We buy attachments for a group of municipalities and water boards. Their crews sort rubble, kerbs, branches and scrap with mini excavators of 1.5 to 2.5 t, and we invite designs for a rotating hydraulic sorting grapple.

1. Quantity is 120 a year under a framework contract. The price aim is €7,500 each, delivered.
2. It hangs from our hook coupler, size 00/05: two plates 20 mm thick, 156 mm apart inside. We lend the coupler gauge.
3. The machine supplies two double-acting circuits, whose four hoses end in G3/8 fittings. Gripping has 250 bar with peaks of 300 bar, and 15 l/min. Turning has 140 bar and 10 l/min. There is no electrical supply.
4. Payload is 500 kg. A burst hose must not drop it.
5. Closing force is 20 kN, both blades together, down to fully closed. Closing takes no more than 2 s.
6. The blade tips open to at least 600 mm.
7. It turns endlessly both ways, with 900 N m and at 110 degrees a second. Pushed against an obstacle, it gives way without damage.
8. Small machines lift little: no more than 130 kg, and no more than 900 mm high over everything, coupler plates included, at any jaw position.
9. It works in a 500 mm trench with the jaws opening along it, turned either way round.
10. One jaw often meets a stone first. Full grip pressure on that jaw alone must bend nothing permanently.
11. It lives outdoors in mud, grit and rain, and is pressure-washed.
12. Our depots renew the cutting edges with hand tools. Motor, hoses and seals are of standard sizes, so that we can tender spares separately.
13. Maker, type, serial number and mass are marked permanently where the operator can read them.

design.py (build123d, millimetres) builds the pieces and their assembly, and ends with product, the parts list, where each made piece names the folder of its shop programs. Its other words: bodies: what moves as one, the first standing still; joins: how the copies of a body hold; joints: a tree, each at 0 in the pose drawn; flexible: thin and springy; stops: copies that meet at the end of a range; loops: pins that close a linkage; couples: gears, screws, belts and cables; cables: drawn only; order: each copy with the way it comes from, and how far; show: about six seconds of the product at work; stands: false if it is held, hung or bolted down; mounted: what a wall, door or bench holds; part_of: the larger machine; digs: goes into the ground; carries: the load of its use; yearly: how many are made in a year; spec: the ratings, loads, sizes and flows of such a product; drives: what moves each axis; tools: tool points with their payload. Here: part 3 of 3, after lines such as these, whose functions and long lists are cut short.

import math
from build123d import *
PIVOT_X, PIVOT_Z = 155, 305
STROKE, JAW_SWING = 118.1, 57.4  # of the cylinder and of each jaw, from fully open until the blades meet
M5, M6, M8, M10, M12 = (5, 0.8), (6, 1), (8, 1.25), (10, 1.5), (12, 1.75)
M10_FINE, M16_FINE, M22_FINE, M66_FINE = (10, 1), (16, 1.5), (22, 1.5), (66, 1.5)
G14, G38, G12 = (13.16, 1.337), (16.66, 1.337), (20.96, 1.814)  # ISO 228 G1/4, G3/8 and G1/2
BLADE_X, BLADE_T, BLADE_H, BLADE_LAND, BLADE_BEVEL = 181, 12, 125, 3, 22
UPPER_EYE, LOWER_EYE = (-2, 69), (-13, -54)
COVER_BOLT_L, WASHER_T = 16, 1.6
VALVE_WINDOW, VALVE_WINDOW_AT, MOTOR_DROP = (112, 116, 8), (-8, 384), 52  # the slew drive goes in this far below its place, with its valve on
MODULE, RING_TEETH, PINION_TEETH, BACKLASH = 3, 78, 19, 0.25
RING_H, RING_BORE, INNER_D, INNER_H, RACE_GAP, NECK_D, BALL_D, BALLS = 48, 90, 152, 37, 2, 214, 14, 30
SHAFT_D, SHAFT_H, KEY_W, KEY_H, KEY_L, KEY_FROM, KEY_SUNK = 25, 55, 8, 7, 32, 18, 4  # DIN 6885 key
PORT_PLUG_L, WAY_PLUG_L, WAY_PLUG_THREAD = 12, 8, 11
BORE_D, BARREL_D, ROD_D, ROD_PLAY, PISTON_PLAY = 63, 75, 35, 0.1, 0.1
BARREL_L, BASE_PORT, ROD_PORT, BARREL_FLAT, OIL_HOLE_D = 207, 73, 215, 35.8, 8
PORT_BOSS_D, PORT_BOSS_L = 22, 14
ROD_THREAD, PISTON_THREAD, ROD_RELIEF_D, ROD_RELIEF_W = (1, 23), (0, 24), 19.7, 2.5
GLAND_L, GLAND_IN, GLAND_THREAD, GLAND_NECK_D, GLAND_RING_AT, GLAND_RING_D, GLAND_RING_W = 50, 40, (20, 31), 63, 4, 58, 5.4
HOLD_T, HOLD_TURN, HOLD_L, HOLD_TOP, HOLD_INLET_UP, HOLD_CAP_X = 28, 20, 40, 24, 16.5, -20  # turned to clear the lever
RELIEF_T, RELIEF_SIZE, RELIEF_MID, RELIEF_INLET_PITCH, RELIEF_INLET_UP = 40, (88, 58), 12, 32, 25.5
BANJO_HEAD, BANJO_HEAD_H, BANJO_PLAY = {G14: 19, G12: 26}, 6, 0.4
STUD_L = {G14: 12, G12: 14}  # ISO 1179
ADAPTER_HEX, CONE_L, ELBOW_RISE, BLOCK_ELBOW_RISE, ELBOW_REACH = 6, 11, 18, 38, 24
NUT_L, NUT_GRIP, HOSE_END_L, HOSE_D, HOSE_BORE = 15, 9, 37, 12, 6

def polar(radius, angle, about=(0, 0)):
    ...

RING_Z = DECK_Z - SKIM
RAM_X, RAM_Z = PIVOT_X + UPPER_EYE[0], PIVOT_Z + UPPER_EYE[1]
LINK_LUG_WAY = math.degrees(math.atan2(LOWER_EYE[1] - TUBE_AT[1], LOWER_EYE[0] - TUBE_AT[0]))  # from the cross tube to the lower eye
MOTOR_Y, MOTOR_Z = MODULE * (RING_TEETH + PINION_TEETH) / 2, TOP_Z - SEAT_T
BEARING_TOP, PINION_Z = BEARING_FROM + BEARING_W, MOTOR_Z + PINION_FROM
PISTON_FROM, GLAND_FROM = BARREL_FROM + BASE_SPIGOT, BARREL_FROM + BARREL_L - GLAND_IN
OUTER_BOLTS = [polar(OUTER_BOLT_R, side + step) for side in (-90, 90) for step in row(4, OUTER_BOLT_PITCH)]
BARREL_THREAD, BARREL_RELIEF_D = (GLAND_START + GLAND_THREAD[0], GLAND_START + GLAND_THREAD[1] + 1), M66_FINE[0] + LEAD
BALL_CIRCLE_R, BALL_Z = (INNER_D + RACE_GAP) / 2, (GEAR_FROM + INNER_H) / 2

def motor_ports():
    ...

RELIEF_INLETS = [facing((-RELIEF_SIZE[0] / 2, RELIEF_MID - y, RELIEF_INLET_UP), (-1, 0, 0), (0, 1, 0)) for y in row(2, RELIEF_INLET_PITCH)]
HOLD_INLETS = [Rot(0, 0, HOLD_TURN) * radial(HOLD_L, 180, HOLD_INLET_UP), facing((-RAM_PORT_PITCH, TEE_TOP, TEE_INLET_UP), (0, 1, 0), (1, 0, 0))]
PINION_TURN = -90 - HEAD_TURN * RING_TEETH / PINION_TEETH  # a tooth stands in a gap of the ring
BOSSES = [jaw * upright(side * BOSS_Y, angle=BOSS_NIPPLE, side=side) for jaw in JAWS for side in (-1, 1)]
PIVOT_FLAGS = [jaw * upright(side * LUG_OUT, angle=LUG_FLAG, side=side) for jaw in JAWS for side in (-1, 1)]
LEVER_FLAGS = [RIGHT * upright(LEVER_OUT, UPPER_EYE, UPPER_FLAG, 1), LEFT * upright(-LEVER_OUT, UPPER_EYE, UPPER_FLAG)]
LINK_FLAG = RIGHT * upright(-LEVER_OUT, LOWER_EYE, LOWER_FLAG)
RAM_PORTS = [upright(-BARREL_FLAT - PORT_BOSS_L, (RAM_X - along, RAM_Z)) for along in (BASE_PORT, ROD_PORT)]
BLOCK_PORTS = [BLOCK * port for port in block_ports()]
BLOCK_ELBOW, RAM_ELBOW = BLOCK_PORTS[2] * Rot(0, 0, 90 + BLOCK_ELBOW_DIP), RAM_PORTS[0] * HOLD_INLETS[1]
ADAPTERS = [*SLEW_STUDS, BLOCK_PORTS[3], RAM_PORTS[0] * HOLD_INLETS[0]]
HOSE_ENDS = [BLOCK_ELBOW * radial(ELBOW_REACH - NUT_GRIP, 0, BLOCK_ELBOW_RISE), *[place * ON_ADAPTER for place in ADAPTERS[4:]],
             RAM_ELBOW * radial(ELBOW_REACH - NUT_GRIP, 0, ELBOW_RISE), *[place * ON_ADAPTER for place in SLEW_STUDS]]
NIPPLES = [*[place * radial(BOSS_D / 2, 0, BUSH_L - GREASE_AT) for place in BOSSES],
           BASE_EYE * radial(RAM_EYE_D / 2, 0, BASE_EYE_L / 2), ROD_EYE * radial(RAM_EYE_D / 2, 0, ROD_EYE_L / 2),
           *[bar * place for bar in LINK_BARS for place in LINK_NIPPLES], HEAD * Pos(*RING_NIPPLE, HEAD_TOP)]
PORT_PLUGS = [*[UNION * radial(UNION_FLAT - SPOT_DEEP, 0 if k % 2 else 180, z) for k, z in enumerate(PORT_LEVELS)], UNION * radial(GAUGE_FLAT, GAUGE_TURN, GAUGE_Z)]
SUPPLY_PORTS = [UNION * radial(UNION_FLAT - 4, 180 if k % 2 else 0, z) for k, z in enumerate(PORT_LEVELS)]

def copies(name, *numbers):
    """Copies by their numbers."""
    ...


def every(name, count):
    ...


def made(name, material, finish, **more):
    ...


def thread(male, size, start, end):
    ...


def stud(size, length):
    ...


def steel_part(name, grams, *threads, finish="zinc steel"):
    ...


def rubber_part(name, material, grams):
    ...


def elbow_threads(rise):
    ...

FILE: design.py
def banjo_thread(size, valve_t):
    return thread(True, size, (0, 0, BANJO_HEAD_H - valve_t), (0, 0, BANJO_HEAD_H - valve_t - STUD_L[size]))


def port_threads(size, ports):
    return [thread(False, size, port.position, (port * Pos(0, 0, -STUD_L[size] - 2)).position) for port in ports]


def axis_of(place, sense=1):
    return [round(sense * v, 6) for v in Plane(place).z_dir]


def put(names, way, travel=60):
    return {"put": [names] if isinstance(names, str) else names, "from": list(way), "travel": travel}


def first(*names):
    return {"put": list(names)}


def along_axes(names, places, travel=40):
    """Each copy comes in along its own axis."""
    return [put(name, axis_of(place), travel) for name, place in zip(names, places)]


def hose_mouth(number, body, sense):
    place = HOSE_ENDS[number - 1]
    return [body, list((place * Pos(0, 0, HOSE_END_L)).position), axis_of(place, sense)]


def hose(start, end, end_body, *between):
    """From a hose end on the connection block to one on a valve, by way of (body, point, direction)."""
    return {"d": HOSE_D, "finish": "black rubber", "through": [hose_mouth(start, "frame", 1),
        *[[body, list(at), list(way)] for body, at, way in between], hose_mouth(end, end_body, -1)]}


def flow(bar, inlet, outlet):
    return {"of": "hydraulic oil", "bar": bar, "in": [round(v, 1) for v in inlet.position], "out": [round(v, 1) for v in outlet.position]}


UP, DOWN, FRONT, REAR, TO_LEFT, TO_RIGHT = (0, 0, 1), (0, 0, -1), (0, -1, 0), (0, 1, 0), (-1, 0, 0), (1, 0, 0)
S355, WEAR, ALLOY, PAINT, ZINC = "structural steel S355", "wear steel 450 HB", "alloy steel 42CrMo4", "#2c3545 paint", "zinc steel"
RING = "four-point ball slewing ring bearing 90 x 240 x 48, outside teeth module 3 x 78"
ORBITAL = "orbital hydraulic motor OMP 125, 140 bar, 240 N m"
BEARING = "needle roller bearing NA4908-2RS 40 x 62 x 23"
GRIP_BAR, PEAK_BAR, SLEW_BAR, PAYLOAD_KG = 250, 300, 140, 500
CLOSING_N = 20000  # both blades together
THRUST, PEAK_THRUST = [round(bar / 10 * math.pi * BORE_D**2 / 4, -2) for bar in (GRIP_BAR, PEAK_BAR)]
SLEW_RATIO = RING_TEETH / PINION_TEETH


def jaw_copies(n):
    two, three = (2 * n - 1, 2 * n), range(3 * n - 2, 3 * n + 1)
    return [*[f"{name}-{n}" for name in ("Cross tube", "Skin", "Blade carrier", "Blade")],
            *[c for name in ("Cheek", "Hinge lug", "Lever", "Lever collar", "Pivot pin", "Flag", "Flag screw") for c in copies(name, *two)],
            *copies("Blade bolt", *three), *copies("Blade nut", *three), f"Lever pin-{n}", f"Lever flag-{n}", f"Flag screw-{n + 5}"]


def jaw_welds(n):
    """MAG fillets of throat 5, on both sides of each plate that meets the tube. Each lever's horn is welded across its end to the skin,
    and its rib with fillets of leg 3. The pin bores are finished in line afterwards."""
    welds = [[f"Skin-{n}", f"Cross tube-{n}"], [f"Skin-{n}", f"Blade carrier-{n}"]]
    for k in (2 * n - 1, 2 * n):
        welds += [[f"{name}-{k}", f"Cross tube-{n}"] for name in ("Cheek", "Hinge lug", "Lever")]
        welds += [[f"Cheek-{k}", f"Skin-{n}"], [f"Lever-{k}", f"Skin-{n}"], [f"Cheek-{k}", f"Blade carrier-{n}"], [f"Lever collar-{k}", f"Lever-{k}"]]
    return welds


def jaw_steps(n):
    side, a, b = (1, -1)[n - 1], 2 * n - 1, 2 * n
    inboard, outboard, bolts = (-side, 0, 0), (side, 0, 0), range(3 * n - 2, 3 * n + 1)
    x, z = polar(1, LINK_LUG_WAY)
    link_lugs = [put(every("Link lug", 2), (x, 0, z))] if n == 1 else []
    return {"group": f"jaw {n}", "steps": [
        first(f"Cross tube-{n}"), *link_lugs,
        put(f"Lever-{a}", (0, -side, 0), 140), put(f"Lever-{b}", (0, side, 0), 140), put(copies("Lever collar", a, b), inboard), put(copies("Hinge lug", a, b), inboard),
        put(f"Cheek-{a}", (0, -side, 0)), put(f"Cheek-{b}", (0, side, 0)), put(f"Skin-{n}", (side, 0, 1), 200), put(f"Blade carrier-{n}", DOWN, 120),
        put(f"Blade-{n}", outboard), put(copies("Blade bolt", *bolts), inboard), put(copies("Blade nut", *bolts), outboard)]}


def pin_steps(pin_copy, flag_copy, screw_copy, place):
    """A pin is welded into its flag aside, pushed home and screwed down."""
    out, group = axis_of(place), pin_copy.lower().replace("-", " ")
    pin_in, screw_in = put(f"@{group}", out, 260), put(screw_copy, out)
    if pin_copy.startswith("Pivot"):  # the flag passes the cheek's nose standing upright, and its screw drops in behind the cheek
        pin_in["turn"] = {"at": list(place.position), "axis": list(FRONT), "angle": math.copysign(60, place.position.X)}
        screw_in = {"put": [screw_copy], "path": [[17 * v for v in out], [0, 0, 60]]}
    return [{"group": group, "steps": [first(pin_copy), put(flag_copy, out)]}, pin_in, screw_in]


PINS = list(zip([*every("Pivot pin", 4), "Link pin-1", *every("Lever pin", 2)], every("Flag", 5) + every("Lever flag", 2),
                every("Flag screw", 7), [*PIVOT_FLAGS, LINK_FLAG, *LEVER_FLAGS]))
LINK_BRIDGES = ["Link bridge-1", "Foot bridge-1"]
WELDS = [
    *[[c, "Head plate-1"] for c in every("Hook plate", 2) + every("Gusset", 4)], *[[f"Gusset-{n}", f"Hook plate-{2 if n < 3 else 1}"] for n in (1, 2, 3, 4)],
    *[[c, "Top plate-1"] for c in ("Front plate-1", "Rear plate-1", *every("Cross plate", 2))],
    *[[c, face] for c in every("Cross plate", 2) for face in ("Front plate-1", "Rear plate-1")],
    # Each boss is welded all round on both faces: a fillet of leg 5 outside the frame, and of leg 4 inside
    *[[c, "Front plate-1"] for c in copies("Pivot boss", 1, 4)], *[[c, "Rear plate-1"] for c in copies("Pivot boss", 2, 3)],
    *jaw_welds(1), *jaw_welds(2), *[[c, "Cross tube-1"] for c in every("Link lug", 2)],
    *[[bridge, bar] for bridge in LINK_BRIDGES for bar in every("Link bar", 2)], *zip(every("Link collar", 2), every("Link bar", 2)),
    *[[pin_copy, flag_copy] for pin_copy, flag_copy, *_ in PINS],
    *[[c, "Barrel-1"] for c in ("Cylinder base-1", *every("Port boss", 2))], ["Base lug-1", "Cylinder base-1"], ["Base lug-1", "Base eye-1"], ["Rod eye-1", "Rod-1"],
]
PRESSED = [
    *zip(every("Long bush", 4), every("Pivot boss", 4)), *zip(every("Short bush", 2), every("Link bar", 2)), *zip(every("Short bush", 2), every("Link collar", 2)),
    *zip(every("Eye bush", 6), ["Base eye-1"] * 2 + ["Rod eye-1"] * 2 + every("Link bar", 2)),
    *zip(every("Dowel", 5), ["Top plate-1"] * 2 + ["Head plate-1"] * 2 + ["Connection block-1"]),
    *[(c, "Front plate-1") for c in every("Type rivet", 2)], ("Bearing inner ring-1", "Pinion-1"), ("Bearing outer ring-1", "Motor seat-1"), ("Wiper-1", "Gland-1"),
]

FRAME_STEPS = [
    first("Front plate-1"), put(every("Cross plate", 2), REAR), put("Rear plate-1", REAR), put("Top plate-1", UP),
    *along_axes(every("Pivot boss", 4), BOSSES), *along_axes(every("Long bush", 4), BOSSES), *along_axes(every("Grease nipple", 4), NIPPLES),
]
SLEW_STEPS = [
    put(copies("Dowel", 1, 2), UP),
    {"group": "ring", "steps": [first("Inner race-1", "Outer race-1"), put("V-ring-1", DOWN)]}, put("@ring", UP), put(every("Race screw", 16), UP, 90),
]
HEAD_STEPS = [
    {"group": "union", "steps": [
        first("Union housing-1"), *[put(c, UP, 120) for c in every("Union seal", 5)],
        {"group": "rotor", "steps": [first("Union rotor-1"), put(every("Drilling plug", 2), UP)]}, put("@rotor", DOWN, 160), put("Union shim-1", UP), put("Circlip-1", UP)]},
    {"group": "head", "steps": [
        first("Head plate-1"), put(every("Hook plate", 2), UP), put(every("Gusset", 4), UP), put(copies("Dowel", 3, 4), DOWN), put("Grease nipple-11", UP),
        put("@union", DOWN, 160), put(every("Union screw", 4), UP), *along_axes(every("Port plug", 5), PORT_PLUGS, 20)]},
    put("@head", UP, 80), put(every("Ring bolt", 8), UP),
]
MOTOR_STEPS = [
    {"group": "seat", "steps": [first("Motor seat-1"), put(["Bearing inner ring-1", "Bearing outer ring-1"], DOWN), put("Bearing circlip-1", DOWN), put("Pinion-1", UP)]},
    {"group": "motor", "steps": [
        first("Motor-1", "Motor shaft-1"), put("Relief valve-1", FRONT), put(every("Motor banjo bolt", 2), FRONT), put(copies("Adapter", 2, 4), TO_LEFT),
        put("Shaft washer-1", UP), put("Key-1", (*polar(1, PINION_TURN), 0)), put("@seat", UP), put("End plate-1", UP), put("Pinion screw-1", UP)]},
    {"put": ["@motor"], "path": [[0, 0, -MOTOR_DROP], [0, 170, 0]]}, put(every("Motor screw", 2), DOWN, 220),
]
BLOCK_STEPS = [
    {"group": "block", "steps": [
        first("Connection block-1"), put("Dowel-5", UP), put(every("Block seal", 4), UP), put(copies("Adapter", 1, 3), TO_LEFT), put("Adapter-5", TO_RIGHT),
        put("Block elbow-1", FRONT), *along_axes(copies("Hose end", 1, 2), HOSE_ENDS, 15), put(copies("Hose end", 5, 7), TO_LEFT, 15)]},
    put("@block", DOWN, 260), put(every("Block screw", 2), DOWN, 260), put(copies("Hose end", 6, 8), TO_LEFT, 15),
]
CYLINDER_STEPS = [
    {"group": "gland", "steps": [first("Gland-1"), put("Rod seal-1", TO_LEFT), put("Wiper-1", TO_LEFT), put("Back-up ring-1", TO_RIGHT), put("Gland seal-1", TO_RIGHT)]},
    {"group": "piston", "steps": [first("Piston-1"), put("Piston seal-1", TO_RIGHT)]},
    {"group": "rod", "steps": [
        first("Rod-1"), put("Rod eye-1", TO_LEFT), put("Eye bush-3", REAR), put("Eye bush-4", FRONT), *along_axes(["Grease nipple-6"], NIPPLES[5:]),
        put("@gland", TO_RIGHT, 240), put("Spigot seal-1", TO_RIGHT), put("@piston", TO_RIGHT), put("Locking screw-2", UP)]},
    {"group": "valve", "steps": [
        first("Holding valve-1"), *along_axes(["Adapter-6", "Cylinder elbow-1"], [ADAPTERS[5], RAM_ELBOW], 20), *along_axes(copies("Hose end", 3, 4), HOSE_ENDS[2:], 15)]},
    {"group": "cylinder", "steps": [
        first("Barrel-1"), put("Cylinder base-1", TO_RIGHT), put("Base lug-1", TO_RIGHT), put("Base eye-1", TO_RIGHT), put(every("Port boss", 2), FRONT),
        put("Eye bush-1", REAR), put("Eye bush-2", FRONT), *along_axes(["Grease nipple-5"], NIPPLES[4:]),
        put("@rod", TO_LEFT, 240), put("Locking screw-1", UP), put("@valve", FRONT), put(every("Cylinder banjo bolt", 2), FRONT)]},
]
GRIP_STEPS = [
    *CYLINDER_STEPS, jaw_steps(1), jaw_steps(2),
    {"group": "link", "steps": [
        first("Link bar-1"), put("Link collar-1", REAR), put(LINK_BRIDGES, REAR),
        {"group": "rear bar", "steps": [first("Link bar-2"), put("Link collar-2", FRONT)]}, put("@rear bar", REAR),
        put(["Short bush-1", "Eye bush-5"], FRONT), put(["Short bush-2", "Eye bush-6"], REAR),
        *along_axes(copies("Grease nipple", 7, 8, 9, 10), NIPPLES[6:])]},
    {"group": "jaws", "steps": [
        first("@link"), put("@cylinder", (1, 0, 2), 150), put("@jaw 1", TO_RIGHT, 150), put("@jaw 2", TO_LEFT, 150), *[step for each in PINS[4:] for step in pin_steps(*each)]]},
    put("@jaws", DOWN, 220), *[step for each in PINS[:4] for step in pin_steps(*each)],
]
CLOSING_STEPS = [
    put("Front guard-1", FRONT, 160), put("Rear guard-1", REAR, 210),
    {"put": copies("Cover bolt", 1, 2), "path": [[0, 0, 20], [0, -90, 0]]}, put(copies("Cover bolt", 3, 4), UP),
    put("Belly plate-1", DOWN), put(every("Belly screw", 4), DOWN),
    put("Motor cover-1", REAR, 140), put(copies("Cover bolt", 5, 6, 7, 8), REAR),
    put("Type plate-1", FRONT), put(every("Type rivet", 2), FRONT),  # last, as it bears the weighed mass
]

product = {
    "name": "Rotating sorting grapple",
    "yearly": 120,
    "part_of": "mini excavator",
    "stands": False,  # it works hanging from its hooks, though it can be parked on its open blades
    "mounted": every("Hook plate", 2),
    "digs": every("Blade", 2) + every("Cheek", 4) + every("Blade carrier", 2) + every("Blade bolt", 6) + every("Blade nut", 6),
    "pieces": {
        **{name: piece for names, material, finish in (
            (("Head plate", "Hook plate", "Gusset", "Top plate", "Cross plate", "Pivot boss", "Cross tube", "Hinge lug",
              "Lever collar", "Skin", "Link bridge", "Foot bridge", "Cylinder base", "Base lug", "Base eye", "Rod eye", "Port boss"), S355, PAINT),
            (("Front plate", "Rear plate"), "structural steel S460", PAINT),
            (("Cheek", "Blade carrier", "Belly plate", "Lever", "Link lug", "Link bar", "Link collar"), WEAR, PAINT),
            (("Blade",), WEAR, "#14161a paint"),
            (("Motor cover",), "mild steel S235", PAINT),
            (("Front guard", "Rear guard"), "steel DC01", ZINC),
            (("Type plate",), "aluminium 5052-H32", "black paint"),
            (("Union housing",), "ductile iron", ZINC),
            (("Union rotor",), ALLOY, "chrome"),
            (("Connection block",), "steel C45", "blackened steel"),
            (("Motor seat",), S355, "blackened steel"),
            (("Pinion",), "case-hardening steel 16MnCr5", "blackened steel"),
            (("Long bush", "Short bush", "Eye bush"), ALLOY, "blackened steel"),
            (("End plate",), "steel C45", ZINC),
            (("Pivot pin", "Lever pin", "Link pin"), ALLOY, ZINC),
            (("Flag", "Lever flag"), S355, ZINC),
        ) for each in names for name, piece in made(each, material, finish).items()},
        **made("Barrel", S355, PAINT, threads=[thread(False, M66_FINE, (0, 0, BARREL_THREAD[0]), (0, 0, BARREL_THREAD[1]))]),
        **made("Gland", "ductile iron", "blackened steel", threads=[thread(True, M66_FINE, (0, 0, GLAND_THREAD[0]), (0, 0, GLAND_THREAD[1]))]),
        **made("Rod", ALLOY, "chrome", threads=[thread(True, M22_FINE, (0, 0, ROD_THREAD[0]), (0, 0, ROD_THREAD[1]))]),
        **made("Piston", "ductile iron", "cast iron", threads=[thread(False, M22_FINE, (0, 0, PISTON_THREAD[0]), (0, 0, PISTON_THREAD[1]))]),
        "Inner race": steel_part(RING, 3200, finish="steel"),
        "Outer race": steel_part(RING, 6100, *[thread(False, M10, (x, y, RING_H), (x, y, RING_H - 22)) for x, y in OUTER_BOLTS], finish="steel"),
        "Motor": steel_part(ORBITAL, 5200, *port_threads(G12, motor_ports()), finish="black paint"),
        "Motor shaft": steel_part(ORBITAL, 650, thread(False, M8, (0, 0, SHAFT_H), (0, 0, SHAFT_H - 20)), finish="steel"),
        "Bearing inner ring": steel_part(BEARING, 95, finish="steel"),
        "Bearing outer ring": steel_part(BEARING, 155, finish="steel"),
        "Relief valve": steel_part("dual cross-port relief valve for OMP motors, banjo mounted, G1/4 inlets, set to 170 bar", 1250, *port_threads(G14, RELIEF_INLETS)),
        "Holding valve": steel_part("overcentre load-holding valve G1/4 with pilot tube and tee, banjo mounted, set to 300 bar", 560, *port_threads(G14, HOLD_INLETS)),
        "Motor banjo bolt": steel_part("banjo bolt G1/2 with captive seal", 125, banjo_thread(G12, RELIEF_T)),
        "Cylinder banjo bolt": steel_part("banjo bolt G1/4 with captive seal", 38, banjo_thread(G14, HOLD_T)),
        "Key": steel_part("parallel key DIN 6885 A 8 x 7 x 32", 13, finish="steel"),
        "Union shim": steel_part("shim washer DIN 988 35 x 45 x 1", 5),
        "Circlip": {"bought": "retaining clip for shafts, circlip DIN 471 35 x 1.5", "material": "spring steel", "finish": "zinc steel", "grams": 4, "flexible": True},
        "Bearing circlip": {"bought": "retaining clip for bores, circlip DIN 472 62 x 2", "material": "spring steel", "finish": "zinc steel", "grams": 11, "flexible": True},
        "Cover bolt": steel_part("hexagon head screw with captive washer ISO 10644 M8 x 16", 14, stud(M8, COVER_BOLT_L - WASHER_T)),
        "Port plug": steel_part("hexagon socket screw plug G3/8 with captive seal", 22, stud(G38, PORT_PLUG_L)),
        "Drilling plug": steel_part("hexagon socket taper plug DIN 906 M10 x 1", 3, stud(M10_FINE, WAY_PLUG_L)),
        "Grease nipple": steel_part("grease nipple DIN 71412 A M6", 3, stud(M6, 5)),
        "Type rivet": steel_part("round head grooved drive pin ISO 8746 3 x 6", 0.6),
        "Adapter": steel_part("straight stud fitting 10L G1/4, ISO 8434-1", 30, stud(G14, STUD_L[G14]), thread(True, M16_FINE, (0, 0, ADAPTER_HEX), (0, 0, ADAPTER_HEX + CONE_L))),
        "Cylinder elbow": steel_part("adjustable elbow fitting 10L G1/4, ISO 8434-1", 70, *elbow_threads(ELBOW_RISE)),
        "Block elbow": steel_part("long adjustable elbow fitting 10L G1/4, ISO 8434-1", 95, *elbow_threads(BLOCK_ELBOW_RISE)),
        "Hose end": steel_part("crimped hose end DKOL 10L M16 x 1.5, DN6", 45, thread(False, M16_FINE, (0, 0, 0), (0, 0, NUT_GRIP))),
        "V-ring": rubber_part("V-ring seal VL-150 NBR", "rubber NBR", 22),
        "Union seal": rubber_part("double-acting rotary seal 35 x 42.5 x 3.2, polyurethane with NBR energiser, 400 bar", "TPU", 2),
        "Back-up ring": rubber_part("back-up ring 58 x 63 x 1.4, hard polyurethane", "TPU", 1),
        "Piston seal": rubber_part("piston seal 63 x 52 x 4.2, polyurethane", "TPU", 4),
        "Rod seal": rubber_part("rod U-cup seal 35 x 43 x 6, polyurethane", "TPU", 3),
        "Wiper": rubber_part("press-in rod wiper 35 x 45 x 7, polyurethane", "TPU", 5),
        **{name: {"bought": size, "material": "rubber NBR"} for name, size in (("Block seal", "ORING 9x1.5"), ("Gland seal", "ORING 58x3"), ("Spigot seal", "ORING 20x2.5"))},
        # Screws and nuts are grade 10.9 and go in with threadlocker, which is not listed as a join
        **{name: {"bought": size, "finish": ZINC} for name, size in (
            ("Ring bolt", "ISO4762 M10x30"), ("Race screw", "ISO4762 M8x50"), ("Block screw", "ISO4762 M10x80"), ("Motor screw", "ISO4762 M12x50"),
            ("Flag screw", "ISO7380 M8x16"), ("Union screw", "ISO10642 M6x20"), ("Belly screw", "ISO10642 M6x25"),
            ("Pinion screw", "ISO10642 M8x35"), ("Locking screw", "ISO4026 M5x6"))},
        **{name: {"bought": size, "finish": "blackened steel"} for name, size in (("Blade bolt", "ISO10642 M12x25"), ("Blade nut", "ISO4032 M12"))},
        "Dowel": {"bought": "ISO2338 8x20"},
        "Shaft washer": {"bought": "ISO7089 M24"},
    },
    "bodies": {
        "head": ["Head plate-1", *every("Hook plate", 2), *every("Gusset", 4), "Union housing-1",
                 *every("Union seal", 5), *every("Port plug", 5), *every("Union screw", 4),
                 "Outer race-1", *every("Ring bolt", 8), *copies("Dowel", 3, 4), "Grease nipple-11"],
        "frame": ["Top plate-1", "Front plate-1", "Rear plate-1", *every("Cross plate", 2), *every("Pivot boss", 4),
                  *every("Long bush", 4), *every("Grease nipple", 4), "Motor seat-1",
                  "Belly plate-1", *every("Belly screw", 4), "Type plate-1", *every("Type rivet", 2),
                  "Inner race-1", "V-ring-1", *every("Race screw", 16), *copies("Dowel", 1, 2, 5),
                  "Front guard-1", "Rear guard-1", "Motor cover-1", *every("Cover bolt", 8), "Motor-1", *every("Motor screw", 2), "Bearing outer ring-1", "Bearing circlip-1",
                  "Union rotor-1", *every("Drilling plug", 2), "Union shim-1", "Circlip-1", "Connection block-1", *every("Block seal", 4), *every("Block screw", 2),
                  "Relief valve-1", *every("Motor banjo bolt", 2), *every("Adapter", 5), "Block elbow-1", *copies("Hose end", 1, 2, 5, 6, 7, 8)],
        "pinion": ["Motor shaft-1", "Shaft washer-1", "Key-1", "Pinion-1", "End plate-1", "Pinion screw-1", "Bearing inner ring-1"],
        "right jaw": [*jaw_copies(1), *every("Link lug", 2), "Link pin-1", "Flag-5", "Flag screw-5"],
        "left jaw": jaw_copies(2),
        "link": [*every("Link bar", 2), *every("Link collar", 2), *LINK_BRIDGES, *every("Short bush", 2), *copies("Eye bush", 5, 6), *copies("Grease nipple", 7, 8, 9, 10)],
        "barrel": ["Barrel-1", "Cylinder base-1", "Base lug-1", "Base eye-1", *copies("Eye bush", 1, 2), "Grease nipple-5", *every("Port boss", 2),
                   "Holding valve-1", *every("Cylinder banjo bolt", 2), "Adapter-6", "Cylinder elbow-1", *copies("Hose end", 3, 4),
                   "Gland-1", "Gland seal-1", "Back-up ring-1", "Rod seal-1", "Wiper-1", "Locking screw-1"],
        "rod": ["Rod-1", "Rod eye-1", *copies("Eye bush", 3, 4), "Grease nipple-6", "Piston-1", "Piston seal-1", "Spigot seal-1", "Locking screw-2"],
    },
    # The circlips are fitted with pliers, the rivets are driven, and the drawn sizes of dowels and rivets leave out their oversize
    "joins": [*[[a, b, "weld"] for a, b in WELDS], *[[a, b, "press"] for a, b in PRESSED], ["Circlip-1", "Union rotor-1", "snap"],
              ["Bearing circlip-1", "Motor seat-1", "snap"]],
    # The slew is endless. The jaws have no ranges of their own: the stroke swings each by JAW_SWING, and the link keeps them within 2 degrees of each other
    "joints": [
        {"name": "slew", "type": "hinge", "on": "head", "moves": "frame", "at": [0, 0, RING_Z + BALL_Z], "axis": list(UP)},
        {"name": "motor", "type": "hinge", "on": "frame", "moves": "pinion", "at": [0, MOTOR_Y, PINION_Z], "axis": list(UP)},
        {"name": "left jaw", "type": "hinge", "on": "frame", "moves": "left jaw", "at": [-PIVOT_X, 0, PIVOT_Z], "axis": list(FRONT)},
        {"name": "right jaw", "type": "hinge", "on": "frame", "moves": "right jaw", "at": [PIVOT_X, 0, PIVOT_Z], "axis": list(REAR)},
        {"name": "link pin", "type": "hinge", "on": "left jaw", "moves": "link", "at": [-RAM_X, 0, RAM_Z], "axis": list(REAR)},
        {"name": "base pin", "type": "hinge", "on": "right jaw", "moves": "barrel", "at": [RAM_X, 0, RAM_Z], "axis": list(REAR)},
        {"name": "stroke", "type": "slide", "on": "barrel", "moves": "rod", "at": [RAM_X - GLAND_FROM, 0, RAM_Z], "axis": list(TO_LEFT), "range": [0, STROKE]},
    ],
    "loops": [
        {"between": ["link", "right jaw"], "at": [PIVOT_X + LOWER_EYE[0], 0, PIVOT_Z + LOWER_EYE[1]], "axis": list(REAR)},
        {"between": ["rod", "left jaw"], "at": [-RAM_X, 0, RAM_Z], "axis": list(REAR)},
    ],
    "couples": [{"follows": "motor", "drive": "slew", "ratio": SLEW_RATIO, "between": ["Pinion-1", "Outer race-1"]}],
    "stops": [{"joint": "stroke", "at": 0, "between": ["Piston-1", "Cylinder base-1"]}, {"joint": "stroke", "at": STROKE, "between": ["Blade-1", "Blade-2"]}],
    # Neither drive has a brake. The holding valve locks the piston side up to its 300 bar; the excavator's shut valve holds the slew up to the relief valve's 170 bar
    "drives": [
        {"joint": "slew", "by": ["Motor-1", "Motor shaft-1"], "rated": 900, "peak": 1090, "speed": 110},
        {"joint": "stroke", "by": ["Barrel-1", "Piston-1"], "rated": THRUST, "peak": PEAK_THRUST, "speed": 80},
    ],
    "tools": [{"on": "Blade-1", "at": [PIVOT_X + BLADE_X, 0, BLADE_H / 2], "payload_kg": PAYLOAD_KG}],
    "carries": [{"on": every("Blade", 2), "newtons": 9.81 * PAYLOAD_KG}],
    # No electrics: the excavator's two double-acting circuits supply it through the union's four G3/8 ports, counted from the lowest.
    # Slew, 140 bar and 10 l/min: ports 1 and 2, through the third and fourth hose and the relief valve to the motor.
    # Grip, 250 bar and 15 l/min: port 3 through the first hose and the holding valve to the piston side (close),
    # port 4 through the second hose and the tee to the rod side (open); its pressure also opens the holding valve.
    # The grip's hoses are DN6 thermoplastic with a steel braid, for 310 bar and a bend radius of 40, and 250 and 235 long between their ferrules.
    # The slew's hoses are DN6 SAE 100R7, for 207 bar and a bend radius of 32, and 135 and 160 long between their ferrules.
    # They leave the connection block free to float in the top plate
    "cables": [
        hose(1, 3, "barrel", ("frame", (-77, -68, 431), (-0.91, 0, -0.41)), ("frame", (-113, -67, 384), DOWN), ("barrel", (-60, -66, 331), TO_RIGHT)),
        hose(2, 4, "barrel", ("frame", (124, -30, 428), (-0.1, -0.93, -0.36)), ("barrel", (68, -72, 412), TO_LEFT)),
        hose(5, 8, "frame", ("frame", (-126, 37, 423), (-0.22, 0.75, -0.63))),
        hose(7, 6, "frame", ("frame", (-137, 23, 437), (-0.19, 0.96, -0.22))),
    ],
    # Each weldment is bored and painted before anything is pressed or screwed into it, and each hose goes on whole with its two ends
    "order": [*FRAME_STEPS, *SLEW_STEPS, *HEAD_STEPS, *MOTOR_STEPS, *BLOCK_STEPS, *GRIP_STEPS, *CLOSING_STEPS],
    "show": [{"move": {"stroke": STROKE}, "seconds": 1.5}, {"move": {"slew": 180}, "seconds": 1.7},
             {"move": {"stroke": 0}, "seconds": 1.2}, {"move": {"slew": 360}, "seconds": 1.7}],
    "spec": {
        "size": [702, 392, 729],
        "grams": 110000,
        "mates": [["Union housing-1", "G3/8"]],
        "work": [{"drive": "stroke", "by": "fluid", "out": "left jaw", "travel": JAW_SWING, "newtons": round(CLOSING_N * math.hypot(BLADE_X, PIVOT_Z), -4), "rated": PEAK_THRUST}],
        "loads": [{"in": name, "bar": PEAK_BAR} for name in ("Barrel-1", "Union housing-1", "Connection block-1")],
        # From the union's ports to the block's, and from the cylinder's ports into its two rooms
        "flows": [*[flow(bar, port, outlet * Pos(0, 0, -STUD_L[G14] - 3)) for bar, port, outlet in zip((SLEW_BAR, SLEW_BAR, GRIP_BAR, GRIP_BAR), SUPPLY_PORTS, BLOCK_PORTS)],
                  *[flow(GRIP_BAR, inlet * Pos(0, 0, -PORT_BOSS_L), inlet * Pos(0, 0, -PORT_BOSS_L - OIL_HOLE_D)) for inlet in RAM_PORTS]],
    },
}
